Hand-over note: stair-climbing robotic wheelchair, one chair a year

I visited a university robotics group. They want a powered wheelchair that carries a seated rider over floors and up and down ordinary stairs by itself. They will use it for their own control experiments, so they need to reach and change everything on it.

**Use**
- One rider of 100 kg. The chair itself should weigh 90 kg.
- Stairs of 17 to 34 degrees, with nosings up to 350 mm apart along the slope, at 0.3 m/s or better.
- 8 km/h on the level, and ramps of 6 degrees.
- It must pass a 750 mm doorway and be no longer than 1,100 mm on floors, so that it can turn on landings.
- Top of the cushion at most 650 mm above the floor.
- The seat takes 1,000 N, the footrest 1,000 N spread by both feet, and the backrest a push of 500 N.

**Safety**
- If power fails on a stair, the chair stays where it is. If it fails on the floor, the rider must stay seated.
- A helper must be able to push the chair with the power off.
- A stop button within the rider's reach.

**What it must work with**
- The group's 46 V battery packs, 272 x 124 mm and 110 high, with 800 W of drive power.
- Their three laser scanners, each with a 60 x 60 mm foot and 86 mm high. One must look to the rear, and one at the ground by each front corner.

**Surroundings:** dry, indoors and in paved yards.

**Our side:** a small machine and sheet-metal shop builds it. For a single chair there will be no moulds or dies, and the press brake can't close a deep U.

The designer's answer:

**What the stairs and doors ask**

The parts come to an estimated 104 kg, so I size for 204 kg, or 2,000 N.

- Stair of 34 degrees: 2,000 x sin 34 = 1,118 N along the slope.
- Ramp of 6 degrees: 209 N. On two wheels of 242 mm radius that is 25 N m each, about 27 with rolling drag.

Positions below are from the wheel axle and the floor.

**Decisions**

1. **Tracks climb, not wheel clusters.** A three-wheel cluster for nosings 350 apart needs arms of 350/√3 = 202 mm. Its hub would need 2,000 x 0.202/2 = 202 N m a side, and the chair would stand on one axle line between steps. A track with a flat run of 786 mm has at least two nosings under it, except at the ends of a flight.

2. **Two wheels that balance, not four.** A 150 mm castor with 50 of trail sweeps 250. The track noses reach 268 from the middle, so castors beside them make the chair 2 x (268 + 250) = 1,036 wide, and between them are the rider's feet. Balancing gives 668 over the tyres. The price is that the chair falls on to its tracks if power fails.

3. **Tracks hinge at the rear and swing 0 to 38 degrees down.** The chair climbs backwards. The tracks swing 4 degrees further than the slope, and on stairs never less than 23. On a 17 degree stair without this, the tyres would hang 14 mm below the cleat tips; at 23 degrees they are 24 above them.

4. **One gearmotor a side drives wheel and track.** Separate track motors would add 4.1 kg each and exceed 800 W. Each 400 W motor has a 40:1 gearhead. Chains run 13:15 teeth to the wheel and, through a tooth clutch, 17:17 and 13:17 to the track. The tyres run 6.9 times as fast as the belts and are never uncoupled, so the tracks must lift them before they drive.

5. **Gearmotors lie side by side.** Each reaches 265 mm inward from a flange 180 from the middle, so they can't stand end to end. Their axes are 63.5 apart, which leaves 3.5 between the 60 mm motors where they pass each other.

6. **The clutch fails engaged.** A spring pushes the sleeve in, and a servo only pulls it out. A dead servo leaves the track tied to its brake.

7. **Electric cylinders swing the tracks.** Half the weight on two noses needs 500 N x 0.857 m = 429 N m each. A gearhead of 40 N m at the pivot would need another 11:1 stage and a lock. A self-locking 3,000 N cylinder has a lever of at least 181 mm: 543 N m.

8. **Two support arms** fold down behind the axle and reach 160 below the tyres. They catch the chair as its weight passes the top edge of a stair.

9. **Frame of two 80 x 10 side beams in 6061,** joined by 40 x 40 slot profile, which lets the group move equipment. A beam is weakest at its notch, with two screw holes below. Even with all the weight hung from the rear cross member, half on each beam: 1,000 N x 344 mm / 4,300 mm³ = 80 N/mm².

10. **Battery between the beams.** It is 110 high; above the frame it would raise the cushion from 576 to 686, over the limit.

11. **Track unit.** A 60 x 50 x 5 box tube carries 2 mm stainless side plates, a polyethylene rail and a 50 mm AT10 belt with cleats. Even with 1,000 N at the nose, twice the 500 above, the tube sees 1,000 x 256 / 13,100 = 20 N/mm² at the cylinder pin. Screws draw the front axle forward to tension the belt.

12. **Each chain has its own take-up,** because they are too short to lose two links before they wear out. The wheel chain's idler slides 10, the clutch slides 15, and a roller moves 42 into the track chain.

**Need against supply, each side**

| Axis | Needs | Has |
|---|---|---|
| Wheel | 27 N m | 0.75 x 40 x 15/13 x 0.89 = 31; 71 peak |
| Belt | 559 N, about 720 with rail friction | about 850 N |
| Track swing | 429 N m | 543 N m |
| Clutch | 64 N m, gearhead peak | 100 N m |
| Clutch shift | 24 N of spring | 0.6 N m / 10 mm = 60 N |

Each hub turns in two 7005 angular-contact bearings, at an estimated 4.5 kN against a static rating of 7.4.

**Making one chair**

- Beams, gussets, covers, trays: laser-cut, then bent where needed.
- Carriers, clutch plates, arms: milled from 6061, with inside corners that suit a cutter.
- Shafts, sprockets, bushes, idlers: turned; sprocket teeth milled.
- Slot profile: sawn and tapped.
- Console and display case: printed in ABS, so no mould.
- Footrest: two bent pieces, because the brake can't close the U. The weld is 110 left of the middle, where a foot at mid-span bends the tread about a fifth as much as under the foot. It is ground flush on top, for a second sheet lies there; the threads for its four screws are cut after welding.
- Dowel holes of the gusset blocks and wheel carriers: reamed with the mating pieces screwed together. Those pieces stay a set.
- Bought: gearmotors with brakes, clutches, cylinders, wheels, belts, chains, bearings, lap belt, and the electronics except the interface board.

**Leads**

Power runs from battery through fuse, main switch and contactor to the drives. A converter makes 24 V for cylinders, brakes and scanners. Leads are tied to the frame; those to the cylinders leave near the rear pins, where they move least.

**Assembly and service**

1. Fit each beam with carrier, hub, gearmotor, clutch and chains.
2. Join the beams with the three equipped cross members; add gussets and spine.
3. Raise the electronics bridge, then the battery tray. With the tracks down, four screws and two plugs free the battery again.
4. Fit the supports, then hang the finished tracks and close their chains.
5. Add rear scanner, seat with its lap belt, footrest, wheels and cushion.

**Check against the brief**

- Rider 100 kg, seat 1,000 N: to be tested. The plate beside the spine sees only 458 N x 110 mm / 8,230 mm³ = 6 N/mm², but an off-centre rider also twists the single spine.
- Chair 90 kg: missed, at an estimated 104. Can the group accept this, plus about 3 kg for stronger support cylinders and the weight of the chain covers?
- Stairs of 17 to 34 degrees: to be tested. At 17 degrees, with tracks 4 past the slope, a nosing between two cleats would leave only 0.5 mm under the tyre. So the tracks swing 6 degrees past that slope: 388 x (sin 23 - sin 21) = 13 mm more.
- Nosings 350 apart: met, at least two under the flat run between the ends of a flight.
- Stair speed: met, 0.39 m/s.
- Level speed: met, 9.8 km/h. Ramp: met, 31 N m against 27.
- Doorway: met, 668. Length: met, 996 with tracks level, and 552 + 460 = 1,012 when the support arms pass level too. Cushion: met, 576.
- Footrest: to be tested. Spread, the load would put 1,000 x 284 / 8 / 321 = 111 N/mm² on a single tread sheet, but the weld softens the sheet beside it, and all 1,000 N on one foot in the middle would double the stress, past yield. So a second 5 mm sheet is screwed on top of the tread, to share the load: 222 / 2 = 111 N/mm².
- Backrest: to be tested. Uprights of 4 mm are estimated close to yield at 560 N. So they are 6 mm thick: 560 x 6/4 = 840 N.
- Power loss on a stair: to be tested. The chair can't roll down, as each brake holds 2 x 40 x 17/13 / 0.0398 = 2,600 N at the belt, against 559. Whether it can tip, with a rider who leans forward or at the top edge, is open. Both must be worked out and tried with a tethered dummy first.
- Power loss on the floor: to be tested. With tracks raised the chair tips about 16 degrees forward or 25 back before they touch, and the footrest's toe lands together with the noses. So a lap belt is screwed to the blocks that carry the backrest, and on floors the cylinders hold noses and support wheels as low as ramps allow.
- Pushing by hand: to be tested. Each brake has a release lever, and a switch on it keeps the drives off. But the helper must also balance the chair, and turns the gearheads and, as the clutches rest engaged, the belts. The self-locking cylinders can't move without power, so each controlled stop on a floor leaves the chair on tyres and support wheels, with the noses just clear. After a sudden failure the helper tips it back on to those wheels; whether it then stands by itself must be tried.
- Stop button: met, under the left armrest, about 430 ahead of the backrest and 551 above the floor.
- 46 V packs and 800 W: met. The pack, 272 wide and 110 high, fits under the electronics bridge, which leaves 276 x 112 between its screws and nuts, and there are two 400 W motors.
- Reach and change everything: partly met. Equipment is screwed on and can be swapped, but a spare for one of the reamed sets has to be reamed to its mates. Does the group want spare sets?
- Scanners: met, one on a rear mast and one on its side at each front corner.
- Dry use: met, once the 6004, 6002 and 6201 bearings are ordered sealed, as those of the wheel hubs and the wheel chains' idlers are.
- Paved yards: to be tested. How high noses and support wheels must be held to clear uneven paving has to be worked out first.
- Chain covers: missed. The chains run open and need care with fingers and clothes. Each must get a cover, and its shape has to be worked out: it must clear the swinging tracks, the travel of the take-ups and the leads, and come off to close the chain.

One more miss: jacked up on supports and noses on a level floor, a support cylinder takes an estimated 1,700 N, over its 1,500 rating but under its 2,000 peak. Both must be of the tracks' 3,000 N type. Its housing is 56 wide, not 36, and its eyes and rod are thicker, so the arms, their pins and the room under the spine have to be worked out anew.

**Open points**

- The model that follows has neither the chain covers nor the 3,000 N support cylinders yet.
- All that is missed or to be tested above holds up its release; the question of spare sets doesn't.

design.py (build123d, millimetres) builds the pieces and their assembly, and ends with product, the parts list, where each made piece names the folder of its shop programs. Part 1 of 5:

FILE: design.py
"""X is forward, y the rider's left, z up; the wheel axle is at x = 0."""
from functools import cache
from math import acos, asin, atan2, ceil, cos, degrees, hypot, pi, radians, sin, tan

from build123d import *


RIGHT, LEFT = SIDES = (-1, 1)
CHAMFER, PRESS = 0.5, 0.02  # lead-in; a bearing's seat (N7) or a dowel's hole is so much under what is pressed in
UPWARD = (Align.CENTER, Align.CENTER, Align.MIN)
COARSE = {3: 0.5, 4: 0.7, 5: 0.8, 6: 1, 8: 1.25, 10: 1.5, 12: 1.75}
CLEAR = {3: 3.4, 4: 4.5, 5: 5.5, 6: 6.6, 8: 9, 10: 11}
CLINCH = {4: (5.4, 7.9, 2), 6: (8.7, 11, 4)}  # a self-clinching nut's hole, body and height
BEARINGS = {"7005": (25, 47, 12, 32), "6004": (20, 42, 12, 27), "6002": (15, 32, 9, 20.4), "6201": (12, 32, 10, 18.4)}  # bore, outside, width, inner ring

# Axes, as (x, z). Each y below is a distance from the middle plane.
AXLE = (0, 242)
PIVOT = (-388, 241)
CLUTCH = (-215.3, 358.6)  # where each of its chains, when new, closes with about 1 of slack
MOTOR_X, MOTOR_Z = 31.75, 362  # the right gearmotor lies behind the axle, the left one five chain pitches ahead of it
SWING, SWING_MOST = 14.5, 38  # tracks, down from level
LANDING = 86  # the tyres stand on a stair's landing, so far above the lowered noses; heights below are from the landing
WHEEL_TURN = 50  # of the right wheel's first bolt

# Frame
BEAM_Y, BEAM_T, BEAM_LOW, BEAM_TOP = 232, 10, 310, 390
BEAM_FACE = BEAM_Y + BEAM_T
BEAM = [(-385, BEAM_TOP), (-411, 345, 20), (-411, BEAM_LOW), (247, BEAM_LOW), (247, 343, 3), (259, 343), (259, BEAM_TOP)]
BEAM_NOTCH = (30, 27, 22)  # middle, width, depth
BEAM_HOLE, SHAFT_HOLE = (84, 379), 36
BAR, BAR_CORE = 40, 6.8  # slot profile 40 x 40 with 8 mm slots
BAR_SLOT = [(4.1, 20), (4.1, 15.7), (10, 15.7), (10, 13.5), (4.3, 7.8)]
REAR_BAR, MIDDLE_BAR, FRONT_BAR = (-369, 370), (-105, 362), (240, 362)
STRUT_LEAN = 30
BAR_DOWEL_R, BAR_DOWELS = 17, ((FRONT_BAR, (90, 180)), (MIDDLE_BAR, (90, 270)), (REAR_BAR, (-STRUT_LEAN,)))  # in the slots, against twist
SPREADER, SPREADER_T = 36, 5  # steel, across the slot under the head of each screw through a cross member
SPINE_Z, SPINE_END = 465, 259
SPINE_START = REAR_BAR[0] + (SPINE_Z - REAR_BAR[1]) * tan(radians(STRUT_LEAN)) - BAR / 2 / cos(radians(STRUT_LEAN))
STRUT_END = (SPINE_Z - BAR / 2 - REAR_BAR[1]) / cos(radians(STRUT_LEAN))
POST_X, POST_LOW = MIDDLE_BAR[0] - BAR, 97
FRONT_POST = SPINE_Z - FRONT_BAR[1] - BAR
END_THREAD = 22
KNEE_T = 5
KNEE = [(-324, 484, 3), (-374, 397, 3), (-341, 378, 3), (-302, 446, 5), (-267, 446, 3), (-267, 484, 3)]
KNEE_ON_SPINE, KNEE_ON_STRUT = (-280, -312), (42, 72)
KNEE_SCREWS = [(x, SPINE_Z) for x in KNEE_ON_SPINE] + [(REAR_BAR[0] + s * sin(radians(STRUT_LEAN)), REAR_BAR[1] + s * cos(radians(STRUT_LEAN))) for s in KNEE_ON_STRUT]
KNEE_CLIP, KNEE_CLIP_T = [(-19, 15, 1), (19, 15, 1), (19, 6, 1), (10, 6, 2)], 1.5  # one half, about the lowest screw
GUSSET_T = 6
GUSSET = [(-385, BEAM_TOP, 5), (-411, 345, 20), (-418, 284, 30), (-429, 255, 30), (-421, 205, 25), (-370, 205, 22), (-339, BEAM_TOP, 6)]
GUSSET_SCREWS = [(-351, 377), (-387, 364)]
HANGER_Y, HANGER_T = 139, 12  # the inner gusset
HANGER, HANGER_TOP = [(-414, 335, 15), (-408, 221, 19), (-368, 221, 19)], [(-21, -30), (-21, 24)]
# The gusset block lies under the rear cross member and takes the inner gusset's moment to the beam; places are (up the strut, behind it)
TIE, TIE_AT, TIE_BOLTS = (30, 50, BEAM_Y - HANGER_Y - HANGER_T), (-35, -5), (-11, 11)
TIE_SCREWS, TIE_DOWELS = [(-28, -12), (-41, 2)], [(-33, 12), (-39, -21)]
# Each beam is screwed to its block, inner gusset and wheel carrier before their dowel holes are drilled out and reamed; the four stay a set
TIE_DOWEL, CARRIER_DOWEL, PILOT_UNDER = 10, 5, 0.5
EYE_X = -246

# Chains: ISO 606 08B-1
PITCH, ROLLER, TOOTH_W, TOOTH_TIP, TOOTH_SEAT = 12.7, 8.5, 7, 2.8, 4.35
MOTOR_TEETH, IDLER_TEETH, WHEEL_TEETH, LARGE_TEETH = 13, 14, 15, 17
WHEEL_CHAIN_Y, CLUTCH_CHAIN_Y, TRACK_CHAIN_Y = 290.5, 209, 165.5
GEARING = 40
GUIDE_Y, GUIDE_SCREWS = (165, 220), (173, 191)  # on the middle cross member, under the clutch chain's upper run
GUIDE_T, GUIDE_RAMP = 6, (8, 3)
# As the chains wear, the wheel chain's idler is drawn away from the hub, the clutch is slid up and back, and a jockey roller is pushed into the track chain
IDLER_TRAVEL, CLUTCH_TRAVEL, JOCKEY_TRAVEL = 10, 15, 42
PCD = {n: PITCH / sin(pi / n) for n in (MOTOR_TEETH, IDLER_TEETH, WHEEL_TEETH, LARGE_TEETH)}
TIP = {n: round(d + 2 * TOOTH_TIP, 1) for n, d in PCD.items()}

# Wheel and carrier. The carrier is drawn about the axle; the left one is the same piece, turned round.
TYRE_Y, TYRE_R, TREAD_BLOCKS, TREAD_ROWS = 294, 242, 60, (-46, -23, 0, 23, 46)
SIDEWALL_RIBS = [(197, 37.8), (213, 38.8)]  # radius, and distance from the tyre's middle
SPOKES, SPOKE_TURN, SPOKE_W, SPOKE_SLOT, HUB_R, WINDOW_R = 7, 5, 27, 9, 62, 155
BOLT_R, WHEEL_BOLTS = 38, 3
CARRIER = [(-114, 45, 6), (-14, -35, 30), (32, -35, 32), (44, 40, 60), (66, 96, 8), (58, 125, 6), (8, 125, 9), (-10, 147, 20), (-55, 147, 25), (-114, 88, 8)]
CARRIER_T, RIB_TOP, RIB_W, BOSS_TOP = 10, 20, 9, 39
HUB_BOSS, DRIVE_BOSS, IDLER_BOSS = 62, 52, 32
DRIVE_AT, IDLER_AT, THROW = (-MOTOR_X, MOTOR_Z - AXLE[1]), (-62, 57), 1.5
IDLER_SCREW_AT = (IDLER_AT[0], IDLER_AT[1] + THROW)
IDLER_BEARING = ([(22, 3.5), (35.9, 12), (22, 0.5)], [(16.2, 16)])
ECCENTRIC, ECCENTRIC_FLATS = [(16.1, 15.5), (24, 2.5)], 22  # the idler's bush; turned about its screw, it eases the chain for the joining link
IDLER_WASHER = (10.5, 30, 2.5)  # ISO 7093, across the slot in the boss
SLIDE_W, SLIDE_T, SLIDE_TAIL, SLIDE_R, SLIDE_PLAY = 18, 10, 30, 5, 0.5  # the idler screw's nut, in a pocket behind the boss
DRAW_RIB_X, DRAW_Z = -107, RIB_TOP - SLIDE_T / 2  # a screw through this rib draws the slide
CARRIER_RIBS = [((0, 0), DRIVE_AT), ((0, 0), IDLER_SCREW_AT), ((8, 4), (46, 72)), ((DRAW_RIB_X, 52), (DRAW_RIB_X, 82))]
CARRIER_SCREWS = [(25, 114), (25, 92), (-90, 80), (-66, 110)]
CARRIER_DOWELS = [(49, 100), (-83, 96)]
HUB_NUT_T, HUB_SUNK, HUB_GAP, HUB_RECESS = 9, 7, 8, 52
HUB_Y = BEAM_FACE + HUB_SUNK - HUB_NUT_T
HUB_CLIP, HUB_GROOVE = (49.4, 1.75), (49.5, 1.85)  # DIN 472
HUB_CLIPS = [HUB_SUNK + BEARINGS["7005"][2] + z for z in (0, HUB_GAP - HUB_CLIP[1])]
HUB_GROOVES = [HUB_CLIPS[0] + HUB_CLIP[1] - HUB_GROOVE[1], HUB_CLIPS[1]]  # each circlip lies on the wall that its bearing pushes it against

# Turned pieces, as (diameter, length) from the inner end
HUB_SHAFT = [(25, HUB_NUT_T), (22.6, 3), (25, 55), (92, 10), (30, 3)]
HUB_KEY = (8, 7, 18, 51)  # DIN 6885: width, height, length, middle
HUB_SPACER = ([(31, HUB_GAP)], [(25.2, HUB_GAP)])  # faced to 0.02 under the span of its own two circlips, so that the nut preloads the bearings
WHEEL_SPROCKET = ([(38, 6), (TIP[WHEEL_TEETH], TOOTH_W), (38, 13)], [(25, 26)])
DRIVE_SHAFT_Y = 225
DRIVE_SHAFT = [(16, 32), (26, 12), (20, 33.5)]
DRIVE_KEY, GEARHEAD_KEY = (5, 5, 28, 16), (5, 5, 28, 28)  # 75 N/mm2 on their flanks at rated torque
SPROCKET_KEY, SPROCKET_KEYWAY = (6, 6, 18, 68), (6, 6, 30, 71)  # square-ended, in a keyway that runs out at the shaft's end
MOTOR_SPROCKET = ([(25, 1), (34, 5), (TIP[MOTOR_TEETH], TOOTH_W), (34, 9)], [(20, 22)])
COUPLING_Y, COUPLING_SCREWS = 192, (7, 49)
COUPLING_SPROCKET = ([(32, 13.5), (TIP[LARGE_TEETH], TOOTH_W), (32, 44.5)], [(16, 65)])
END_WASHER = ([(28, 2.5)], [(5.5, 2.5)])
MOTOR_Y, MOTOR_PLATE_T, MOTOR_PILOT, MOTOR_BOLT_R = 180, 10, 40, 26  # the gearhead's flange
MOTOR_POSTS = [(-45, 0), (39, -31), (42.5, 22)]
MOTOR_POST = ([(12, BEAM_Y - MOTOR_Y - MOTOR_PLATE_T)], [(CLEAR[6], BEAM_Y - MOTOR_Y - MOTOR_PLATE_T)])
MOTOR_PLATE = [(-52, -12, 8), (-22, -35, 15), (48, -40, 9), (51, 30, 8), (12, 35, 15), (-22, 35, 15), (-52, 12, 8)]

# Clutch, drawn about its shaft
CLUTCH_PLATE_T, INNER_PLATE_Y = 12, 138
OUTER_PLATE_Y = BEAM_Y - CLUTCH_PLATE_T
CLUTCH_POSTS = [(-56, 18), (8, -48), (79, 0)]
CLUTCH_SCREWS = [(-315, 371), (-154, 342)]  # in the beam
CLUTCH_NUTS = [(x - CLUTCH[0], z - CLUTCH[1]) for x, z in CLUTCH_SCREWS]
SLOT_WAY = -55  # of the slots in both plates: square to the track chain, so that sliding the clutch leaves that chain as it is set
SLOT_NECK, SLOT_POCKET, SLOT_LIP, SLOT_R = (21, 8.4), (23, 13.6), 5.5, 3.5  # for a slot nut 8 M8: length without the travel, and width
OUTER_PLATE = [(-115, -14, 8), (-34, -24, 20), (-4, -56, 8), (22, -56, 8), (88, -43, 8), (88, 12, 8), (30, 27, 10), (-115, 29, 8)]
INNER_PLATE = [(-66, 7, 8), (-109, 7, 12), (-124, -3, 12), (-83, -61, 12), (-58, -61, 12), (-45, -22, 10), (-4, -56, 8), (22, -56, 8), (88, -10, 8), (88, 10, 8),
               (45, 32, 8), (-14, 32, 8), (-66, 27, 8)]
JOCKEY_AT = (-104, -9)  # on the back of the track chain's upper run, which is the slack one on stairs
JOCKEY_ROLLER = ([(30, 18)], [(15, 18)])
JOCKEY_SLEEVE, JOCKEY_WASHER = ([(24, 6.3), (14.85, 18.4)], [(8.4, 24.7)]), (8.4, 24, 2)  # the washer is to ISO 7093
CLUTCH_POST = ([(12, OUTER_PLATE_Y - INNER_PLATE_Y - CLUTCH_PLATE_T)], [(CLEAR[6], OUTER_PLATE_Y - INNER_PLATE_Y - CLUTCH_PLATE_T)])
CLUTCH_SHAFT_Y = 141
CLUTCH_SHAFT = [(15.01, 35), (16.98, 44), (15.01, 9)]  # k6 and f6
CLUTCH_KEY = (5, 5, 40, 57)
DOGS, DOG_LASH, DOG_H, DOG_PLAY, DOG_RADII = 18, 0.5, 5.5, 0.15, (14, 19.4)  # pointed, so that they drop in from any position; their flanks are straight
DOGS_Y, SHIFT = 176, 6
SLEEVE = [(27, DOG_H), (40, 9.5), (50, 4), (40, 2)]  # nose, body, flange, rim
SLEEVE_RECESS = (25.5, 31, 11.5)  # for the spring: inside, outside, depth
SPRING_D, SPRING_WIRE, SPRING_COILS, SPRING_FREE, SPRING_FITTED = 30, 1.8, 2.5, 26, SLEEVE_RECESS[2] + SHIFT  # 14 N engaged, 24 N released
INPUT_Y, OUTPUT_Y = 203, 154
INPUT_SPROCKET, INPUT_SCREW = ([(32, 2.5), (TIP[LARGE_TEETH], TOOTH_W), (32, 7)], [(17, 16.5)]), 13
OUTPUT_SPROCKET = ([(40, 8), (TIP[MOTOR_TEETH], TOOTH_W), (40, 1)], [(30, 16)])
CLUTCH_BUSH = ([(20, 1.8), (34, 2), (18.97, 22)], [(15.06, 25.8)])
LEVER_R, LEVER_T, SPLINE_TEETH, SPLINE_D, SPLINE_ROOT = 10, 5, 25, 6, 5.4
SHIFT_ROLLER, SHIFT_GAP = [(4, LEVER_T), (6, 0.5), (8, 5)], 0.1  # it only pulls the sleeve out, by the flange; the spring alone puts it in
SHIFT_Y = DOGS_Y + DOG_H + SLEEVE[1][1] - SHIFT_GAP - SHIFT_ROLLER[-1][0] / 2
LEVER_TURN = degrees(asin((SHIFT + SHIFT_GAP) / 2 / LEVER_R))
SERVO_X, SERVO_Y = CLUTCH[0] + 33, SHIFT_Y + (SHIFT + SHIFT_GAP) / 2  # its top face
SERVO_MOUNT_X, SERVO_MOUNT_T = 43.5, 10
SERVO_EARS = [(y, z) for y in (-5, 5) for z in (-24, 24)]
SERVO_FEET = (-18, 18)
SENSOR_X, SENSOR_Y, SENSOR_L = -26, 192, 40  # its face sees the sleeve's flange only when the dogs are fully in
SENSOR_BLOCK, SENSOR_BLOCK_X, SENSOR_SCREWS = (10, 20, 36), -48, (-5.5, 5.5)
RELEASE_Z, RELEASE_ARM, RELEASE_RING, RELEASE_TURN = -240, (10, 70, 4), (28, 36), 40  # the brake's hand lever hangs down, and stays where it is put

# Track, in its own frame: u forward from the pivot, v up; lateral sizes from the belt's middle
TRACK_Y, BELT_W, BELT_PITCH, BELT_BACK, BELT_TOOTH, CLEATS, CLEAT_H = 205, 50, 10, 6, 2.5, 53, 11
TOOTH_LAND, TOOTH_FLANK = 5, 25  # AT10, which bends round 15 grooves or a plain idler of 50
PULLEY_D, PULLEY_W, PULLEY_GROOVES, GROOVE_W, GROOVE_DEPTH = 77.7, 52, 25, 5.5, 2.6
CLEAT_TURN = 151  # of a cleat on the drive pulley
PULLEY_BOLT_R, FLANGE_D, FLANGE_BORE, FLANGE_T = 22, 88, 28, 2
LOWER, NOSE = (70, -57), (856.5, -30)  # the belt of 207 teeth is taut with the front axle in the middle of its slot
LOWER_D, NOSE_D = 74, 128
WHEEL_SEATS = [(32 - PRESS, 10), (27, 32), (32 - PRESS, 10)]
LOWER_IDLER = ([(LOWER_D, PULLEY_W)], WHEEL_SEATS)
NOSE_IDLER = ([(136, 2.5), (NOSE_D, 51), (136, 2.5)], [(32 - PRESS, 12), (27, 32), (32 - PRESS, 12)])
NOSE_HOLES = (8, 25, 43)  # count, diameter, radius
PULLEY_SPROCKET = ([(TIP[LARGE_TEETH], TOOTH_W), (54, 8)], [(24, 15)])
IDLER_SPACER = ([(17, 32)], [(12.1, 32)])
AXLE_SPACER = ([(17, 10), (28, 6)], [(12.1, 16)])
NOSE_SPACER = ([(17, 4)], [(12.1, 4)])
INNER_SLEEVE = ([(16.95, 8.2), (22, 2.5), (16.95, 17.3)], [(12.1, 28)])  # its collar keeps the inner side plate off the chain
OUTER_SLEEVE = ([(16.95, 11)], [(12.1, 11)])
BUSH_D, BUSH_FLANGE, BUSH_L = 22, 1.5, 7.5
PIVOT_BUSH = ([(26, BUSH_FLANGE), (BUSH_D + 0.05, BUSH_L - BUSH_FLANGE)], [(17.03, BUSH_L)])
PIVOT_AXLE, LOWER_AXLE, NOSE_AXLE, AXLE_THREAD = [(12, 146)], [(12, 100)], [(12, 121)], 18
LOWER_THREAD = 20  # the lower axle's ends prop both side plates against side loads
PIVOT_THREAD, THIN_NUT = 8, 6  # at the inner end, which the support wheel passes
NOSE_AXLE_Y, NOSE_THREAD = 147, 13  # its inner end is flush with a plain nut, and passes the footrest by 5
CORE_W, CORE_H, CORE_WALL, CORE_FROM, CORE_TO, CORE_FORK, FORK_GAP = 60, 50, 5, 52, 778, 110, 54
RAIL_W, RAIL_T, RAIL_FROM, RAIL_TO, RAIL_SCREWS = 50, 12, 88, 828, (140, 340, 540, 750)
RAIL_SCARF, RAIL_RAMP = (17, 9), (11, 2)  # each end reaches in under an idler, and leads the belt's teeth on
SIDE_T, SIDE_TOP, SIDE_LOW = 2, 58, -98  # the belt's back stands 4.5 below the plates
REAR_JOG, FRONT_JOG = (142, 178, 20), (728, 744, 12)  # from, to, out
SIDE_REAR = [(-31, SIDE_TOP, 48), (-31, -19, 25), (66, SIDE_LOW, 40)]
SIDE_NOSE = [(927, SIDE_LOW, 64), (927, SIDE_TOP, 92)]
NOSE_SLOT = (40, 14)
SIDE_ROWS, SIDE_REAR_U, SIDE_MIDDLE_U, SIDE_FRONT_U = (-41, -61), 132, (245, 456, 647), 767
REAR_SPACER = ([(9, REAR_JOG[2])], [(CLEAR[4], REAR_JOG[2])])
# Inside each side plate a screw draws the front axle's block forward in a frame, to 1000 N in each run of the belt
TAKE_UP_T, TAKE_UP_END, TAKE_UP_WINDOW, TAKE_UP_BLOCK, TAKE_UP_H = FRONT_JOG[2], 904, (796, 894), (-12, 28), 25
TAKE_UP_FRAME = [(758, -69, 3), (776, -69, 3), (796, -50, 8), (TAKE_UP_END, -50, 3), (TAKE_UP_END, -10, 3), (786, -10, 8), (758, -33, 3)]
COVER_T, COVER_FROM, COVER_TO, COVER_V, COVER_MIDDLE_U, COVER_FRONT_U = 1, 38, 846, 38, (290, 640), 836
COVER_REAR = [(COVER_FROM, 56), (12, 56, 20), (-7, 46, 2), (-3, 32, 20), (18, 11, 25), (140, 8, 1)]
COVER_MIDDLE = [(181, 8, 1), (680, 6, 20), (707, -33, 15), (725, -34, 1)]
COVER_FRONT = [(747, -35, 1), (822, -34, 20), (COVER_TO, 30, 20)]
COVER_INNER_V, COVER_HOLE_U = 28, 785

# Cylinders and supports
CYLINDER_Y, CYLINDER_TOP, ROD_AT, ROD_SCREW_R, ROD_SCREWS = 110, (MIDDLE_BAR[0], 318), (600, LOWER[1]), 17, 6
ROD_PIN_Y = 87
ROD_PIN = [(10, 11.8), (7.7, 3), (11.95, 16.4), (22, 48.8), (48, 6), (19.98, 61.5)]
CLEVIS_T, CLEVIS_GAP, CLEVIS_LUG, CLEVIS_BASE, CLEVIS_SCREW = 20, 20.4, 8, 10, 28
CLIP_GROOVE = (9, 1.15)  # DIN 6799
CLEVIS_PIN = [(11.95, 3), CLIP_GROOVE, (11.95, 36.6), (16, 3)]
ARM_HINGE, ARM_L, ARM_PIN, ARM_T, ARM_Y = (POST_X, 115), 265, 85, 24, 21
ARM_RISE, ARM_TRAVEL = 32, 90  # the wheels reach 160 below the tyres: there lies the landing of a 34 degree stair as the chair's weight comes over its edge
ARM_HUB, ARM_END = 46, 76
ARM = [(-14, 0, 3), (125, 0, 12), (ARM_L + 14, 49, 6), (ARM_L + 14, ARM_END, 3), (ARM_L - 16, ARM_END, 6), (118, ARM_HUB, 12), (-14, ARM_HUB, 3)]
ARM_WINDOW, ARM_WINDOW_AT = (74, 21, 4.5), 71
ARM_BUSH = ([(16.05, ARM_HUB)], [(12.03, ARM_HUB)])
SUPPORT_HUB = [(24, 2.9), (21.9, 20.2), (24, 0.9)]
ARM_AXLE = [(11.95, 3), CLIP_GROOVE, (11.95, 136.6), CLIP_GROOVE, (11.95, 3)]
SUPPORT_Y, SUPPORT_TOP, SUPPORT_D = ARM_Y + ARM_HUB / 2, (-215, SPINE_Z), 100

# Seat
SEAT_Z, SEAT_T, SEAT_HALF = SPINE_Z + BAR / 2, 10, 240
SEAT_TOP = SEAT_Z + SEAT_T
SEAT = [(-235, -SEAT_HALF, 35), (SPINE_END, -SEAT_HALF, 3), (SPINE_END, SEAT_HALF, 3), (-235, SEAT_HALF, 35)]
SEAT_SCREWS, POST_SCREWS = (-40, 120), (POST_X, FRONT_BAR[0])
BACK_T, UPRIGHT_T, UPRIGHT_R = 3, 6, 7
BACK_LEAN, WING_LEAN, BACK_VEE, BACK_APEX, BACK_H, BACK_ROLLS = 11, 10, 9, (-240, 771), 149, (250, 28)
UPRIGHT_Y = SEAT_HALF - UPRIGHT_T / 2
UPRIGHT_PATH = [(UPRIGHT_Y, SEAT_TOP), (UPRIGHT_Y, 683), (214, 701), (214 - 210 * tan(radians(WING_LEAN)), 911)]
UPRIGHT_LOW = [(-170, 675, 6), (-208, 629, 30), (-208, SEAT_TOP), (-128, SEAT_TOP), (-128, 530, 60), (-98, 675)]
UPRIGHT_HIGH = [(-99, 707), (-205, 897, 14), (-216, 901), (-186, 756), (-177, 749, 12), (-170, 707)]
UPRIGHT_SCREWS = [(x, z) for x in (-194, -153) for z in (503, 522)]
BLOCK_FROM, BLOCK_TO, BLOCK_T, BLOCK_H, BLOCK_SCREWS = -203, -144, 20, 35, (-183, -164)
LAP_BELT_Y, LAP_BELT_AT = SEAT_HALF - UPRIGHT_T - BLOCK_T, UPRIGHT_SCREWS[3]  # its screws use the inner end of an upright screw's thread
LAP_BELT_W, LAP_BELT_T, LAP_BELT_TOP, BUCKLE = 40, 2, 592, (60, 14, 46)
REST_W, REST_T, REST_R, REST_Y, REST_LEAN, REST_FOOT = 30, 6, 7, 213, 12.5, 498
REST_KNEES = [(-57, 665), (215, 690), (288, 637)]
REST_PATH = [(REST_KNEES[0][0] - (REST_KNEES[0][1] - REST_FOOT) * tan(radians(REST_LEAN)), REST_FOOT), *REST_KNEES,
             (REST_KNEES[2][0] - (REST_KNEES[2][1] - REST_FOOT) * tan(radians(REST_LEAN)), REST_FOOT)]
REST_SCREWS, CONSOLE_SCREWS, CONSOLE_LEAD, REST_HOLE = (30, 55), (24, 37, 70), 52, 9  # along the legs and the front slope
BRACKET_H, BRACKET_SCREW = 83, (-9, 8)
FRONT_BRACKET = [(10, BRACKET_H, 1), (-2, 68, 5), (-18, 12, 20), (-18, 0)]
REAR_BRACKET = [(10, BRACKET_H, 1), (-2, 68, 5), (-10, 33, 5), (-18, 26, 4.5), (-28, 26, 1), (-28, 0)]
SEAT_LEADS, LEAD_HOLE_D = [(135, s * 215) for s in SIDES], 14
LEAD_COVER, LEAD_COVER_T, LEAD_SCREWS = (153, 234), 1.5, (165, 222)
LEAD_COVER_PATH = [(-203, SEAT_TOP + LEAD_COVER_T / 2), (-231, SEAT_TOP + LEAD_COVER_T / 2), (-231, 523)]
LEAD_HOLES = [(x, z) for x in (168, 208) for z in (502, 517)]
CUSHION = [(-152, 54, 0), (-146, 72, 3), (-120, 81, 8), (-20, 76, 11), (90, 74, 13), (200, 74, 15), (228, 73, 15), (243, 66, 14), (249, 54, 12)]  # x, height, trough
CUSHION_HALF = 196
TAPE, TAPE_AT = (300, 50, 2), [(50, s * 95) for s in SIDES]  # hook and loop under the cushion
CONSOLE_W, CONSOLE_TOP, KNOB_X, KNOB_STEM, KNOB_SCREW = 42, 688, 278, 26, 6
CONSOLE_EDGE, CONSOLE_HOLES, KNOB_GROOVES = 3, [(252, 678), (329, 678)], 4
DISPLAY_HINGE, DISPLAY_LEAN, LUG_W, PRINT_PLAY = (351, 677), 7, 16, 0.2
DISPLAY_TILT = (-3.5, 37)  # from the case on the console's top to the lug's tail on the back of the fork
FORK, LUG_TAIL = [(-21, 12), (-10, -2), (-10, -30), (30, -30), (30, 12)], [(-7, -2, 10), (-4, -13), (3, -13, 2), (7, -2, 10)]  # about the hinge
DISPLAY_W, DISPLAY_H, DISPLAY_T, DISPLAY_LOW, DISPLAY_WALL, DISPLAY_SCREWS, DISPLAY_LEAD = 82, 126, 20, 14, 3, (27, 127), (26, -6)
DISPLAY_CORNER, DISPLAY_EDGE, LID_T = 6, 2.5, 3.5
SCREEN_T, SCREEN_FACE = 5, 4 - DISPLAY_T + DISPLAY_WALL + PRINT_PLAY / 2

# Footrest
FOOT_T, FOOT_R, FOOT_HALF, FOOT_HEEL, FOOT_TILT = 5, 6, 142, (408, 115), 11
HEEL = [(15, 98, 5), (0, 104, 3)]
TOE = [(52, 118, 8), (92, 72, 8)]
FOOT_JOG = (343, 327, 18)
FOOT_LEG_REAR, FOOT_LEG_FRONT = [(380, 321, 8), (356, 342, 8)], [(362, 393, 15), (420, 347, 20), (435, 166, 8), (455, 159, 8)]
FOOT_ROOT = [(261, 342, 2), (261, 393, 2)]
FOOT_SEAM = 110  # left of the middle, where the tread's moment is a fifth of that at mid-span
TREAD_HALF, TREAD_SCREWS = 128, [(13, 119), (40, 119)]  # of the second sheet on the tread, which ends short of the bends
FOOT_BLOCK, FOOT_BLOCK_Z, FOOT_BOLTS, FOOT_SCREWS = (20, 44, 50), 366, (-11, 11), [(270, 351), (270, 381)]
FOOT_BLOCK_Y = FOOT_HALF - FOOT_T + FOOT_JOG[2] - FOOT_BLOCK[1] / 2

# Scanners and electrics
SCANNER_HOLES = 25.5
HOOD_SCREWS = [(x, y, 43) for x in (-24.5, 24.5) for y in (-24.5, 24.5)]
REAR_SCANNER, SIDE_SCANNER = (-385, 483), (232, 432)
MAST_T, MAST_TOP, MAST_FOOT, MAST_SCREW, MAST_W, MAST_LEAD = 4, 529, 24, 42, 70, 20
SCANNER_PLATE_T, SCANNER_LEAD, SCANNER_LEAD_D = 3, (191, 404), 16
SCANNER_PLATE = [(177, 354, 3), (218, 354, 3), (218, 394, 4), (263, 394, 3), (263, 463, 3), (201, 463, 3), (201, 420, 4), (177, 420, 3)]
SCANNER_PLATE_SCREWS = [(190, 364), (208, 378)]
TRAY_T, TRAY_X, TRAY_Z, TRAY_HALF = 3, (88, 218), 314, 170  # the tray
TRAY_SCREWS = [(x, y) for x in (105, 200) for y in (-160, 160)]
BATTERY, BATTERY_SCREWS = (124, 272, 110), [(x, y) for x in (108, 198) for y in (-110, 110)]
BRIDGE_HALF, BRIDGE_TOP, BRIDGE_FLANGE = 144, 431, 348
BRIDGE_SIDE = [(BEAM_Y - TRAY_T / 2, BRIDGE_FLANGE), (BEAM_Y - TRAY_T / 2, TRAY_Z + TRAY_T / 2), (BRIDGE_HALF - TRAY_T / 2, TRAY_Z + TRAY_T / 2),
               (BRIDGE_HALF - TRAY_T / 2, BRIDGE_TOP - TRAY_T / 2)]
BRIDGE_PATH = [(s * y, z) for s in SIDES for y, z in BRIDGE_SIDE[::-s]]
BRIDGE_SCREWS = [(125, 337), (195, 337)]
DRIVER, DRIVER_AT, DRIVER_SCREWS = (150, 93, 27), (143, 390), [(x, z) for x in (-43, 43) for z in (-25, 25)]
STANDOFF, DRIVER_SINK = 4.2, 8
DRIVER_PORTS = (14, 34)  # above its middle, in the end faces
BOARD, BOARD_AT, BOARD_RISE = (130, 130, 1.6), (153, -90), 16  # the terminals' pins end 4 above the right drive
BOARD_SCREWS = [(x, y) for x in (-59, 59) for y in (-42, 59)] + [(-4, -42)]
REAR_TERMINALS = {"left cylinder": 44, "left support": 19, "right support": -6, "right cylinder": -31}
SIDE_TERMINALS = {"supply": -42, "controller supply": -18, "rear scanner": -6, "left scanner": 6, "right scanner": 18, "stop": 30, "contactor": 42}
HEADERS = {"controller": (8, 28), "left brake": (26, -12), "right brake": (26, -24), "left servo": (26, 54), "right servo": (26, 42), "left drive": (26, 28),
           "right drive": (26, 10), "joystick": (50, 4), "screen": (50, -14), "left cylinder stroke": (46, 52), "left support stroke": (46, 41),
           "right support stroke": (46, 30), "right cylinder stroke": (46, 19), "left clutch sensor": (-14, 56), "right clutch sensor": (-14, 44), "charger": (58, 41),
           "left release": (58, 30), "right release": (58, 19)}
CONTACTOR_AT, FUSE_AT, EAR_SPAN = (153, 65), (153, 115), 32
BOX, BOX_Y, BOX_AT, BOX_SCREWS = (165, 92, 28), 102, (-218, 380), (-52, 52)
CONTROLLER_PORTS = {"rear scanner": (-68, 13), "right scanner": (-53, 13), "left scanner": (-38, 13), "inertial unit": (-12, 16), "warning": (3, 9), "board": (25, 30),
                    "battery": (46, 8), "supply": (60, 16)}  # place, width
CONVERTER_PORTS = {"output": (-40, 20), "input": (40, 20)}
BOX_BRACKET_PATH = [(MIDDLE_BAR[0] - BAR / 2 - TRAY_T / 2, 64), (MIDDLE_BAR[0] - BAR / 2 - TRAY_T / 2, BOX_Y - TRAY_T / 2), (-290, BOX_Y - TRAY_T / 2)]
BOX_BRACKET_H, BOX_BRACKET_SCREW = 50, 78
IMU_Y, IMU_EARS = 62, 30
SWITCH, SWITCH_Y, SWITCH_EARS = (48, 38, 40), 92, 30  # on the front cross member, in the rider's reach
SOCKET, SOCKET_Y, SOCKET_SCREWS = (37, 48, 16), 48, [(-9.5, 5), (9.5, 5)]  # for the charger, mouth down
STOP_BOX, STOP_AT, STOP_SCREWS = (56, 40, 36), (190, 219), (-18, 18)  # under the left armrest, lower than the cushion
STOP_BUTTON, STOP_GUARD = [(20, 10), (30, 10)], ([(39, 20)], [(35, 20)])
CHOPPER, CHOPPER_AT, CHOPPER_SCREWS = (150, 60, 25), (-20, 160), (-65, 65)  # under the seat plate, which takes its heat


# ---------------------------------------------------------------- drawing aids

def polar(r, angle, centre=(0, 0)):
    return centre[0] + r * cos(radians(angle)), centre[1] + r * sin(radians(angle))


def outline(points):
    """The face through (x, y) or (x, y, corner radius)."""
    corners = []
    for k, p in enumerate(points):
        here, before, after = (Vector(q[:2]) for q in (p, points[k - 1], points[(k + 1) % len(points)]))
        if len(p) == 2:
            corners.append((here,))
            continue
        a, b = (before - here).normalized(), (after - here).normalized()
        half = acos(a.dot(b)) / 2
        corners.append((here + a * (p[2] / tan(half)), here + (a + b).normalized() * (p[2] / sin(half) - p[2]), here + b * (p[2] / tan(half))))
    edges = []
    for corner, following in zip(corners, corners[1:] + corners[:1]):
        edges += [Edge.make_three_point_arc(*corner)] if len(corner) == 3 else []
        edges += [Edge.make_line(corner[-1], following[0])] if (corner[-1] - following[0]).length > 1e-6 else []
    face = Face(Wire(edges))
    return face if face.normal_at().Z > 0 else -face


def stepped(steps, way):
    """(radius, z) along a turned outside (way 1) or bore (way -1), with a lead-in chamfer on each end and shoulder."""
    points, z = [], 0
    rim = [-way * 1e3, *(d for d, _ in steps), -way * 1e3]
    groove = [False, *(way * (rim[k] - rim[k + 1]) > 0 < way * (rim[k + 2] - rim[k + 1]) for k in range(len(steps))), False]
    for k, (d, length) in enumerate(steps):
        r, first, last = d / 2, (way * (d - rim[k]) > 4 * CHAMFER and not groove[k]), (way * (d - rim[k + 2]) > 4 * CHAMFER and not groove[k + 2])
        size = min(CHAMFER, length / 4)
        points += [(r - way * size, z), (r, z + size)] if first else [(r, z)]
        z += length
        points += [(r, z - size), (r - way * size, z)] if last else [(r, z)]
    return points


def length_of(steps):
    return sum(length for _, length in steps)


def half_section(steps, bores=()):
    """The face that a turned piece is revolved from."""
    inside = stepped(bores, -1) if bores else [(0, 0), (0, length_of(steps))]
    return Plane.XZ * outline(stepped(steps, 1) + inside[::-1])


def turned(steps, bores=()):
    with BuildPart() as piece:
        revolve(half_section(steps, bores), Axis.Z)
    return piece.part


def facing(point, way):
    return Plane(point, z_dir=way).location


class Tapped(BasePartObject):
    """A blind thread down from the location, and the tap drill's hole under it."""

    def __init__(self, d, depth):
        core, floor = round(d - COARSE[d] + 0.01, 1) / 2, depth + 2.5 * COARSE[d]
        half = outline([(0, 0), (d / 2, 0), (d / 2, -depth), (core, -depth), (core, -floor), (0, -floor - 0.6 * core)])
        super().__init__(Solid.revolve(Plane.XZ * half, 360, Axis.Z), mode=Mode.SUBTRACT)


class Seat(BasePartObject):
    """The seat for a bearing d across, down from the location, with its lead-in."""

    def __init__(self, d, depth):
        r = (d - PRESS) / 2
        half = outline([(0, 0), (r + CHAMFER, 0), (r, -CHAMFER), (r, -depth), (0, -depth)])
        super().__init__(Solid.revolve(Plane.XZ * half, 360, Axis.Z), mode=Mode.SUBTRACT)


def key_floor(d, key):
    """How far the floor of a shaft's keyway is from its axis (DIN 6885)."""
    return round(d) / 2 - {5: 3, 6: 3.5, 8: 4}[key[0]]


def keyway(d, key):
    width, _, length, middle = key
    with BuildSketch(Plane.YZ.offset(key_floor(d, key))) as slot:
        with Locations((0, middle)):
            SlotOverall(length, width, rotation=90)
    return slot.sketch


def bend(start, end, angle, r, t):
    return {"from": tuple(start), "to": tuple(end), "angle": angle, "radius": r, "k": 0.38 if r <= t else 0.43 if r <= 3 * t else 0.5}


def allowance(angle, r, t):
    return radians(abs(angle)) * (r + bend((), (), angle, r, t)["k"] * t)


def setback(angle, r, t):
    return (r + t / 2) * tan(radians(abs(angle)) / 2)


def unroll(path, t, r, base):
    """For a sheet whose middle follows path: where each leg starts in the flat (leg base at 0, the end last), and each bend's (place, angle)."""
    legs = [Vector(b) - Vector(a) for a, b in zip(path, path[1:])]
    starts, bends = [0], []
    for a, b in zip(legs, legs[1:]):
        angle = degrees(atan2(a.cross(b).Z, a.dot(b)))
        middle = starts[-1] + a.length - setback(angle, r, t) + allowance(angle, r, t) / 2
        bends.append((middle, angle))
        starts.append(middle + allowance(angle, r, t) / 2 - setback(angle, r, t))
    starts.append(starts[-1] + legs[-1].length)
    return [s - starts[base] for s in starts], [(x - starts[base], angle) for x, angle in bends]


def across(stations, y0, y1, r, t):
    return [bend((x, y0 - 1), (x, y1 + 1), angle, r, t) for x, angle in stations]


def folded(flat, t, bends, base):
    """The sheet as it comes off the brake."""
    up, zones = Vector(0, 0, 1), []
    for b in bends:
        start, end = Vector(b["from"]), Vector(b["to"])
        half = up.cross(end - start).normalized() * (allowance(b["angle"], b["radius"], t) / 2)
        zones.append((b, start, (end - start).normalized(), half, Face(Wire.make_polygon([start - half, end - half, end + half, start + half]))))
    panels = list(flat.face().cut(*(zone[-1] for zone in zones)).faces())
    todo, solids = [(min(panels, key=lambda p: p.distance_to(base)), Location())], []
    while todo:
        panel, place = todo.pop()
        panels.remove(panel)
        solids.append(place * Solid.extrude(panel, up * t))
        for zone in [z for z in zones if z[-1].distance_to(panel) < 1e-4]:
            zones.remove(zone)
            b, start, along, half, area = zone
            half = half if (panel.center() - start).dot(half) < 0 else -half
            root, corners = start - half, [Vector(v) for v in (flat.face() & area).vertices()]
            axis = Axis(root + up * (t + b["radius"] if b["angle"] > 0 else -b["radius"]), half.cross(up))
            near, far = ([pick((c - root).dot(along) for c in corners if ((c - start).dot(half) > 0) == side) for pick in (min, max)] for side in (False, True))

            def cut(share):
                p, q = (root + along * (m + (n - m) * share) for m, n in zip(near, far))
                return Wire.make_polygon([p, q, q + up * t, p + up * t]).rotate(axis, b["angle"] * share)

            if max(abs(m - n) for m, n in zip(near, far)) < 1e-4:
                solids.append(place * Solid.revolve(Face(cut(0)), abs(b["angle"]), axis if b["angle"] > 0 else axis.reverse()))
            else:
                solids.append(place * Solid.make_loft([cut(k / 8) for k in range(9)]))
            turn = Pos(axis.position) * Location((0, 0, 0), axis.direction, b["angle"]) * Pos(-axis.position - half * 2)
            todo += [(p, place * turn) for p in panels if p.distance_to(area) < 1e-4]
    return solids[0].fuse(*solids[1:], tol=1e-4)


def sheet_piece(blank):
    with BuildPart() as piece:
        add(folded(*blank))
    return piece.part


def mirrored(shape, plane=Plane.XZ):
    with BuildPart() as piece:
        mirror(shape, plane)
    return piece.part

def wrap(wheels, pitch, phase, multiple=2):
    """A chain or belt round wheels (x, y, pitch radius, teeth), anticlockwise, with a link at angle phase on the first.
    Gives each link as (x, y, outward angle), and the angle of a link on each wheel."""
    runs = []
    for a, b in zip(wheels, wheels[1:] + wheels[:1]):
        span = hypot(b[0] - a[0], b[1] - a[1])
        runs.append((degrees(atan2(b[1] - a[1], b[0] - a[0]) - acos((a[2] - b[2]) / span)), (span ** 2 - (a[2] - b[2]) ** 2) ** 0.5))
    arcs = [(runs[k][0] - runs[k - 1][0]) % 360 * w[3] / 360 for k, w in enumerate(wheels)]
    straight = sum(length for _, length in runs)
    count = round((sum(arcs) + straight / pitch) / multiple) * multiple
    step = straight / (count - sum(arcs))
    links, phases, s = [], [], (phase - runs[-1][0]) * wheels[0][3] / 360 % 1
    for k, (x, y, r, teeth) in enumerate(wheels):
        phases.append(runs[k - 1][0] + s * 360 / teeth)
        on_arc = ceil(arcs[k] - s)
        links += [(*polar(r, a, (x, y)), a) for a in (phases[k] + j * 360 / teeth for j in range(on_arc))]
        s += on_arc - arcs[k]
        on_run = ceil(runs[k][1] / step - s)
        links += [(*polar((s + j) * step, runs[k][0] + 90, polar(r, runs[k][0], (x, y))), runs[k][0]) for j in range(on_run)]
        s += on_run - runs[k][1] / step
    return links, phases


def on_carrier(s, points):
    return [(-s * x, AXLE[1] + y) for x, y in points]


def about(centre, points):
    return [(centre[0] + x, centre[1] + y) for x, y in points]


def on_strut(s, off):
    """A point s up the strut, off behind its axis."""
    return polar(off, 180 - STRUT_LEAN, polar(s, 90 - STRUT_LEAN, REAR_BAR))


def ring_of(count, r, first=0, centre=(0, 0)):
    return [polar(r, first + k * 360 / count, centre) for k in range(count)]


def wheel_of(at, teeth):
    return (*at, PCD[teeth] / 2, teeth)


MOTOR = {s: (s * MOTOR_X, MOTOR_Z) for s in SIDES}
IDLER = {s: on_carrier(s, [IDLER_AT])[0] for s in SIDES}
BAR_DOWELS_AT = [polar(BAR_DOWEL_R, angle, bar) for bar, angles in BAR_DOWELS for angle in angles]
TIE_SCREWS_AT, TIE_DOWELS_AT = ([on_strut(*at) for at in points] for points in (TIE_SCREWS, TIE_DOWELS))
DRIVE_TURN, IDLER_TURN, WHEEL_ANGLE = {}, {}, {RIGHT: WHEEL_TURN}
RIGHT_WHEEL_LINKS, (_, DRIVE_TURN[RIGHT], IDLER_TURN[RIGHT]) = wrap([wheel_of(AXLE, WHEEL_TEETH), wheel_of(MOTOR[RIGHT], MOTOR_TEETH),
    wheel_of(IDLER[RIGHT], IDLER_TEETH)], PITCH, WHEEL_TURN)
RIGHT_CLUTCH_LINKS, (_, CLUTCH_TURN) = wrap([wheel_of(MOTOR[RIGHT], LARGE_TEETH), wheel_of(CLUTCH, LARGE_TEETH)], PITCH, DRIVE_TURN[RIGHT])
TRACK_LINKS, (_, PULLEY_TURN) = wrap([wheel_of(CLUTCH, MOTOR_TEETH), wheel_of(PIVOT, LARGE_TEETH)], PITCH, CLUTCH_TURN)
LEFT_CLUTCH_LINKS, (_, DRIVE_TURN[LEFT]) = wrap([wheel_of(CLUTCH, LARGE_TEETH), wheel_of(MOTOR[LEFT], LARGE_TEETH)], PITCH, CLUTCH_TURN)
LEFT_WHEEL_LINKS, (_, WHEEL_ANGLE[LEFT], IDLER_TURN[LEFT]) = wrap([wheel_of(MOTOR[LEFT], MOTOR_TEETH), wheel_of(AXLE, WHEEL_TEETH), wheel_of(IDLER[LEFT], IDLER_TEETH)],
    PITCH, DRIVE_TURN[LEFT])


def on_track(at, swing=SWING):
    """A track's point (u, v) as (x, z)."""
    return polar(hypot(*at), heading((0, 0), at) - swing, PIVOT)


def on_arm(length, drop=0):
    return polar(length, 180 - ARM_RISE + drop, ARM_HINGE)


def distance(a, b):
    return hypot(b[0] - a[0], b[1] - a[1])


def heading(a, b):
    return degrees(atan2(b[1] - a[1], b[0] - a[0]))


CYLINDER_SHUT, CYLINDER_NOW, CYLINDER_OPEN = (distance(CYLINDER_TOP, on_track(ROD_AT, a)) for a in (0, SWING, SWING_MOST))
SUPPORT_SHUT, SUPPORT_OPEN = (distance(SUPPORT_TOP, on_arm(ARM_PIN, a)) for a in (0, ARM_TRAVEL))


# ---------------------------------------------------------------- frame

def beam(s):
    with BuildPart() as piece:
        with BuildSketch():
            add(outline(BEAM))
            with Locations((-s * BEAM_NOTCH[0], BEAM_TOP)):
                RectangleRounded(BEAM_NOTCH[1], 2 * BEAM_NOTCH[2], 5, mode=Mode.SUBTRACT)
        extrude(amount=BEAM_T)
        with Locations(MOTOR[s]):
            Hole(SHAFT_HOLE / 2)
        with Locations(REAR_BAR, MIDDLE_BAR, FRONT_BAR, *CLUTCH_SCREWS, *TIE_SCREWS_AT, (-s * BEAM_HOLE[0], BEAM_HOLE[1])):
            Hole(CLEAR[8] / 2)
        with Locations(*[facing((*at, BEAM_T * (s == RIGHT)), (0, 0, -s)) for at in BRIDGE_SCREWS]):
            CounterSinkHole(CLEAR[6] / 2, 13.5 / 2, counter_sink_angle=90)
        with Locations(*GUSSET_SCREWS, *on_carrier(s, CARRIER_SCREWS)):
            Hole(8 / 2)
        with Locations(*about(MOTOR[s], MOTOR_POSTS), *SCANNER_PLATE_SCREWS):
            Hole(6 / 2)
        with Locations(*on_carrier(s, CARRIER_DOWELS)):
            Hole((CARRIER_DOWEL - PRESS) / 2)
        with Locations(*BAR_DOWELS_AT):
            Hole((8 - PRESS) / 2)
        with Locations(*TIE_DOWELS_AT):
            Hole((TIE_DOWEL - PRESS) / 2)
    return piece.part


def make_right_beam():
    return beam(RIGHT)


def make_left_beam():
    return beam(LEFT)


def bar_section():
    with BuildSketch() as section:
        RectangleRounded(BAR, BAR, 3)
        with PolarLocations(0, 4):
            add(outline(BAR_SLOT + [(-x, y) for x, y in BAR_SLOT[::-1]]), mode=Mode.SUBTRACT)
        with GridLocations(30, 30, 2, 2):
            RectangleRounded(5, 5, 1, mode=Mode.SUBTRACT)
        Circle(BAR_CORE / 2, mode=Mode.SUBTRACT)
    return section.sketch


def make_cross_member():
    with BuildPart() as piece:
        extrude(bar_section(), BEAM_Y, both=True)
        with Locations((0, 0, -BEAM_Y), (0, 0, BEAM_Y)):
            Hole(8 / 2, END_THREAD)
        with Locations(facing((0, 0, 0), (0, 1, 0))):
            Hole(CLEAR[8] / 2)
    return piece.part


def make_spreader():
    with BuildPart() as piece:
        with BuildSketch():
            RectangleRounded(SPREADER, SPREADER, 3)
        extrude(amount=SPREADER_T)
        Hole(CLEAR[8] / 2)
    return piece.part


def make_spine():
    with BuildPart() as piece:
        extrude(Pos(0, 0, SPINE_END) * bar_section(), SPINE_START - BAR - SPINE_END)
        split(bisect_by=Plane((0, 0, SPINE_START), z_dir=(0, -sin(radians(STRUT_LEAN)), cos(radians(STRUT_LEAN)))))
        with Locations(*[facing((0, 0, x), (0, 1, 0)) for x in POST_SCREWS]):
            Hole(CLEAR[8] / 2)
        with Locations(facing((0, 0, SUPPORT_TOP[0]), (1, 0, 0))):
            Hole(12 / 2)
    return piece.part


def make_strut():
    with BuildPart() as piece:
        extrude(Pos(0, 0, BAR / 2) * bar_section(), STRUT_END)
        split(bisect_by=Plane((0, 0, STRUT_END), z_dir=(0, sin(radians(STRUT_LEAN)), cos(radians(STRUT_LEAN)))), keep=Keep.BOTTOM)
        with Locations((0, 0, BAR / 2)):
            Hole(8 / 2, END_THREAD)
    return piece.part


def make_centre_post():
    with BuildPart() as piece:
        extrude(bar_section(), SPINE_Z - BAR / 2 - POST_LOW)
        with Locations((0, 0, SPINE_Z - BAR / 2 - POST_LOW)):
            Hole(8 / 2, END_THREAD)
        with Locations(facing((0, 0, ARM_HINGE[1] - POST_LOW), (0, 1, 0))):
            Hole(12 / 2)
    return piece.part


def make_front_post():
    with BuildPart() as piece:
        extrude(bar_section(), FRONT_POST)
        with Locations((0, 0, 0), (0, 0, FRONT_POST)):
            Hole(8 / 2, END_THREAD)
    return piece.part


def make_knee_plate():
    with BuildPart() as piece:
        extrude(outline(KNEE), KNEE_T)
        with Locations(*KNEE_SCREWS):
            Hole(CLEAR[8] / 2)
    return piece.part


def make_knee_clip():
    with BuildPart() as piece:
        extrude(outline(KNEE_CLIP + [(x, -y, r) for x, y, r in KNEE_CLIP[::-1]]), KNEE_CLIP_T)
        Hole(CLEAR[8] / 2)
    return piece.part


def make_outer_gusset():
    with BuildPart() as piece:
        extrude(outline(GUSSET), GUSSET_T)
        with Locations(REAR_BAR, *GUSSET_SCREWS, *TIE_SCREWS_AT):
            Hole(CLEAR[8] / 2)
        with Locations(PIVOT):
            Hole(12.1 / 2)
    return piece.part


def make_inner_gusset():
    with BuildPart() as piece:
        extrude(outline(HANGER + [on_strut(*at) for at in HANGER_TOP]), HANGER_T)
        for d, points in ((12.1, [PIVOT]), (CLEAR[8], TIE_SCREWS_AT), (TIE_DOWEL - PRESS, TIE_DOWELS_AT)):
            with Locations(*points):
                Hole(d / 2)
    return piece.part


def make_gusset_block():
    """About the rear cross member: X runs up the strut, Y behind it."""
    with BuildPart() as piece:
        with Locations(TIE_AT):
            Box(*TIE)
        with Locations(*[facing((0, 0, z), (1, 0, 0)) for z in TIE_BOLTS]):
            Hole(CLEAR[8] / 2)
        for end in SIDES:
            with Locations(*[facing((*at, end * TIE[2] / 2), (0, 0, end)) for at in TIE_SCREWS]):
                Tapped(8, 17)
        with Locations(*TIE_DOWELS):
            Hole(TIE_DOWEL / 2)
    return piece.part


# ---------------------------------------------------------------- wheel drive

def idler_way(width):
    """A round-ended strip along the travel of the idler's screw."""
    with BuildSketch() as strip:
        SlotCenterPoint(polar(IDLER_TRAVEL / 2, 180, IDLER_SCREW_AT), IDLER_SCREW_AT, width)
    return strip.sketch


def slide_outline(travel=0, play=0):
    """About the idler's screw. With the travel and the play it is the slide's pocket."""
    half, tail = SLIDE_W / 2 + play, SLIDE_TAIL + travel + play
    return outline([(-tail, -half, SLIDE_R + play), (half, -half, half), (half, half, half), (-tail, half, SLIDE_R + play)])


def make_wheel_carrier():
    bosses = [((0, 0), HUB_BOSS), (DRIVE_AT, DRIVE_BOSS), (IDLER_SCREW_AT, IDLER_BOSS)]
    with BuildPart() as piece:
        extrude(outline(CARRIER), CARRIER_T)
        with BuildSketch(Plane.XY.offset(CARRIER_T)) as ribs:
            for at, d in bosses:
                with Locations(at):
                    Circle(d / 2)
            for a, b in CARRIER_RIBS:
                SlotCenterPoint((Vector(a) + Vector(b)) / 2, b, RIB_W)
            fillet([v for v in ribs.vertices() if any(abs(distance(at, tuple(v)) - d / 2) < 0.01 for at, d in bosses)
                    and any(e.geom_type == GeomType.LINE and e.distance_to(v) < 0.01 for e in ribs.edges())], 5.5)
            add(idler_way(IDLER_BOSS))
        extrude(amount=RIB_TOP - CARRIER_T)
        for at, d in bosses[:2]:
            with Locations((*at, RIB_TOP)):
                Cylinder(d / 2 - 1, BOSS_TOP - RIB_TOP, align=UPWARD)
        extrude(idler_way(IDLER_WASHER[1]), BOSS_TOP - IDLER_WASHER[2])
        Cylinder(HUB_RECESS / 2, HUB_SUNK, align=UPWARD, mode=Mode.SUBTRACT)
        with Locations((0, 0, BOSS_TOP), facing((0, 0, HUB_SUNK), (0, 0, -1))):
            Seat(BEARINGS["7005"][1], BOSS_TOP / 2)
        with Locations(*[(0, 0, z) for z in HUB_GROOVES]):
            Cylinder(HUB_GROOVE[0] / 2, HUB_GROOVE[1], align=UPWARD, mode=Mode.SUBTRACT)
        with Locations((*DRIVE_AT, BOSS_TOP)):
            Hole(SHAFT_HOLE / 2)
            Seat(*BEARINGS["6004"][1:3])
        extrude(idler_way(CLEAR[10]), BOSS_TOP, mode=Mode.SUBTRACT)
        extrude(Pos(*IDLER_SCREW_AT) * slide_outline(IDLER_TRAVEL, SLIDE_PLAY), RIB_TOP, mode=Mode.SUBTRACT)
        with Locations(facing((DRAW_RIB_X, IDLER_SCREW_AT[1], DRAW_Z), (-1, 0, 0))):
            Hole(CLEAR[5] / 2, RIB_W)
        with Locations(*CARRIER_SCREWS):
            Hole(CLEAR[8] / 2)
        with Locations(*CARRIER_DOWELS):
            Hole(CARRIER_DOWEL / 2)
    return piece.part


def make_hub_shaft():  # M25 x 1.5 for the locknut
    with BuildPart() as piece:
        revolve(half_section(HUB_SHAFT), Axis.Z)
        extrude(keyway(25, HUB_KEY), 10, mode=Mode.SUBTRACT)
        with PolarLocations(BOLT_R, WHEEL_BOLTS):
            Hole(8 / 2)
    return piece.part


def make_drive_shaft():
    with BuildPart() as piece:
        revolve(half_section(DRIVE_SHAFT), Axis.Z)
        for d, key in ((DRIVE_SHAFT[0][0], DRIVE_KEY), (DRIVE_SHAFT[-1][0], SPROCKET_KEYWAY)):
            extrude(keyway(d, key), 10, mode=Mode.SUBTRACT)
        with Locations((0, 0, length_of(DRIVE_SHAFT))):
            Tapped(5, 12)
    return piece.part


def make_clutch_shaft():
    with BuildPart() as piece:
        revolve(half_section(CLUTCH_SHAFT), Axis.Z)
        extrude(keyway(17, CLUTCH_KEY), 10, mode=Mode.SUBTRACT)
    return piece.part


def tooth_gap(teeth, flank=15):
    """A roller's seat on the pitch circle, on X, with flanks that open at 25 degrees."""
    root = PCD[teeth] / 2 - TOOTH_SEAT / sin(radians(25))
    return outline([(root, 0, TOOTH_SEAT), polar(flank, -25, (root, 0)), polar(flank, 25, (root, 0))])


def tooth_gaps(teeth):
    with BuildSketch() as gaps:
        with PolarLocations(0, teeth):
            add(tooth_gap(teeth))
    return gaps.sketch


def keyway_top(blank):
    """Width of a hub's keyway, and its top from the axis (DIN 6885)."""
    bore = blank[1][0][0]
    return (5, bore / 2 + 2.3) if bore <= 17 else (6, bore / 2 + 2.8) if bore <= 22 else (8, bore / 2 + 3.3)


def sprocket(teeth, blank):
    width, top = keyway_top(blank)
    with BuildPart() as piece:
        revolve(half_section(*blank), Axis.Z)
        extrude(tooth_gaps(teeth), length_of(blank[0]), mode=Mode.SUBTRACT)
        Box(top, width, length_of(blank[0]), align=(Align.MIN, Align.CENTER, Align.MIN), mode=Mode.SUBTRACT)
    return piece.part


def make_wheel_sprocket():
    return sprocket(WHEEL_TEETH, WHEEL_SPROCKET)


def make_motor_sprocket():
    return sprocket(MOTOR_TEETH, MOTOR_SPROCKET)


def make_coupling_sprocket():  # its long hub joins the gearhead's shaft to the drive shaft, with a key and a set screw on each
    hub = COUPLING_SPROCKET[0][0][0] / 2
    with BuildPart() as piece:
        add(sprocket(LARGE_TEETH, COUPLING_SPROCKET))
        with Locations(*[facing((0, -hub, z), (0, -1, 0)) for z in COUPLING_SCREWS]):
            Hole(5 / 2, hub)
    return piece.part


def make_input_sprocket():  # keyed; a set screw keeps it in line
    with BuildPart() as piece:
        add(sprocket(LARGE_TEETH, INPUT_SPROCKET))
        with Locations(facing((0, -INPUT_SPROCKET[0][-1][0] / 2, INPUT_SCREW), (0, -1, 0))):
            Hole(4 / 2, INPUT_SPROCKET[0][-1][0] / 2)
    return piece.part


def make_output_sprocket():
    return sprocket(MOTOR_TEETH, OUTPUT_SPROCKET)


def make_pulley_sprocket():
    with BuildPart() as piece:
        revolve(half_section(*PULLEY_SPROCKET), Axis.Z)
        extrude(tooth_gaps(LARGE_TEETH), TOOTH_W, mode=Mode.SUBTRACT)
        with PolarLocations(PULLEY_BOLT_R, 4):
            Hole(CLEAR[5] / 2)
    return piece.part


def make_clutch_bush():  # the clutch's free half runs on it, and its collar keeps the sprocket on
    return turned(*CLUTCH_BUSH)


def make_idler_eccentric():
    with BuildPart() as piece:
        revolve(half_section(ECCENTRIC), Axis.Z)
        Box(ECCENTRIC_FLATS, 2 * ECCENTRIC_FLATS, length_of(ECCENTRIC), align=UPWARD, mode=Mode.INTERSECT)
        with Locations((0, THROW)):
            Hole(10.2 / 2)
    return piece.part


def make_idler_slide():
    with BuildPart() as piece:
        extrude(slide_outline(), SLIDE_T)
        Hole(10 / 2)
        with Locations(facing((-SLIDE_TAIL, 0, SLIDE_T / 2), (-1, 0, 0))):
            Tapped(5, 17)
    return piece.part


def make_hub_spacer():
    return turned(*HUB_SPACER)


def make_end_washer():
    return turned(*END_WASHER)


def make_motor_post():
    return turned(*MOTOR_POST)


def make_clutch_post():
    return turned(*CLUTCH_POST)


def make_motor_plate():
    with BuildPart() as piece:
        extrude(outline(MOTOR_PLATE), MOTOR_PLATE_T)
        Hole(MOTOR_PILOT / 2)
        with Locations(*ring_of(4, MOTOR_BOLT_R, 45), *MOTOR_POSTS):
            Hole(CLEAR[6] / 2)
    return piece.part


def guide_section():
    half = [(BAR / 2, 0), (BAR / 2, GUIDE_T - GUIDE_RAMP[1]), (BAR / 2 - GUIDE_RAMP[0], GUIDE_T)]
    return outline(half + [(-x, y) for x, y in half[::-1]])


def make_chain_guide():
    with BuildPart() as piece:
        extrude(guide_section(), GUIDE_Y[1] - GUIDE_Y[0])
        with Locations(*[facing((0, 0, y - GUIDE_Y[0]), (0, 1, 0)) for y in GUIDE_SCREWS]):
            Hole(CLEAR[4] / 2)
    return piece.part


def nut_slots(nuts, travel, size):
    """Each runs on from its nut's place by the travel."""
    with BuildSketch() as slots:
        with Locations(*[polar(travel / 2, SLOT_WAY, at) for at in nuts]):
            RectangleRounded(size[0] + travel, size[1], SLOT_R, rotation=SLOT_WAY)
    return slots.sketch


def make_right_outer_clutch_plate():
    with BuildPart() as piece:
        extrude(outline(OUTER_PLATE), CLUTCH_PLATE_T)
        Hole(27 / 2)
        with Locations(Rot(180, 0, 0)):
            Seat(*BEARINGS["6002"][1:3])
        with Locations(*CLUTCH_POSTS):
            Hole(6 / 2)
        extrude(nut_slots(CLUTCH_NUTS, CLUTCH_TRAVEL, SLOT_NECK), CLUTCH_PLATE_T, mode=Mode.SUBTRACT)
        extrude(nut_slots(CLUTCH_NUTS, CLUTCH_TRAVEL, SLOT_POCKET), CLUTCH_PLATE_T - SLOT_LIP, mode=Mode.SUBTRACT)
        with Locations(*[(SENSOR_BLOCK_X, y, CLUTCH_PLATE_T) for y in SENSOR_SCREWS]):
            CounterSinkHole(CLEAR[4] / 2, 9.5 / 2, counter_sink_angle=90)
    return piece.part


def make_left_outer_clutch_plate():
    return mirrored(make_right_outer_clutch_plate())
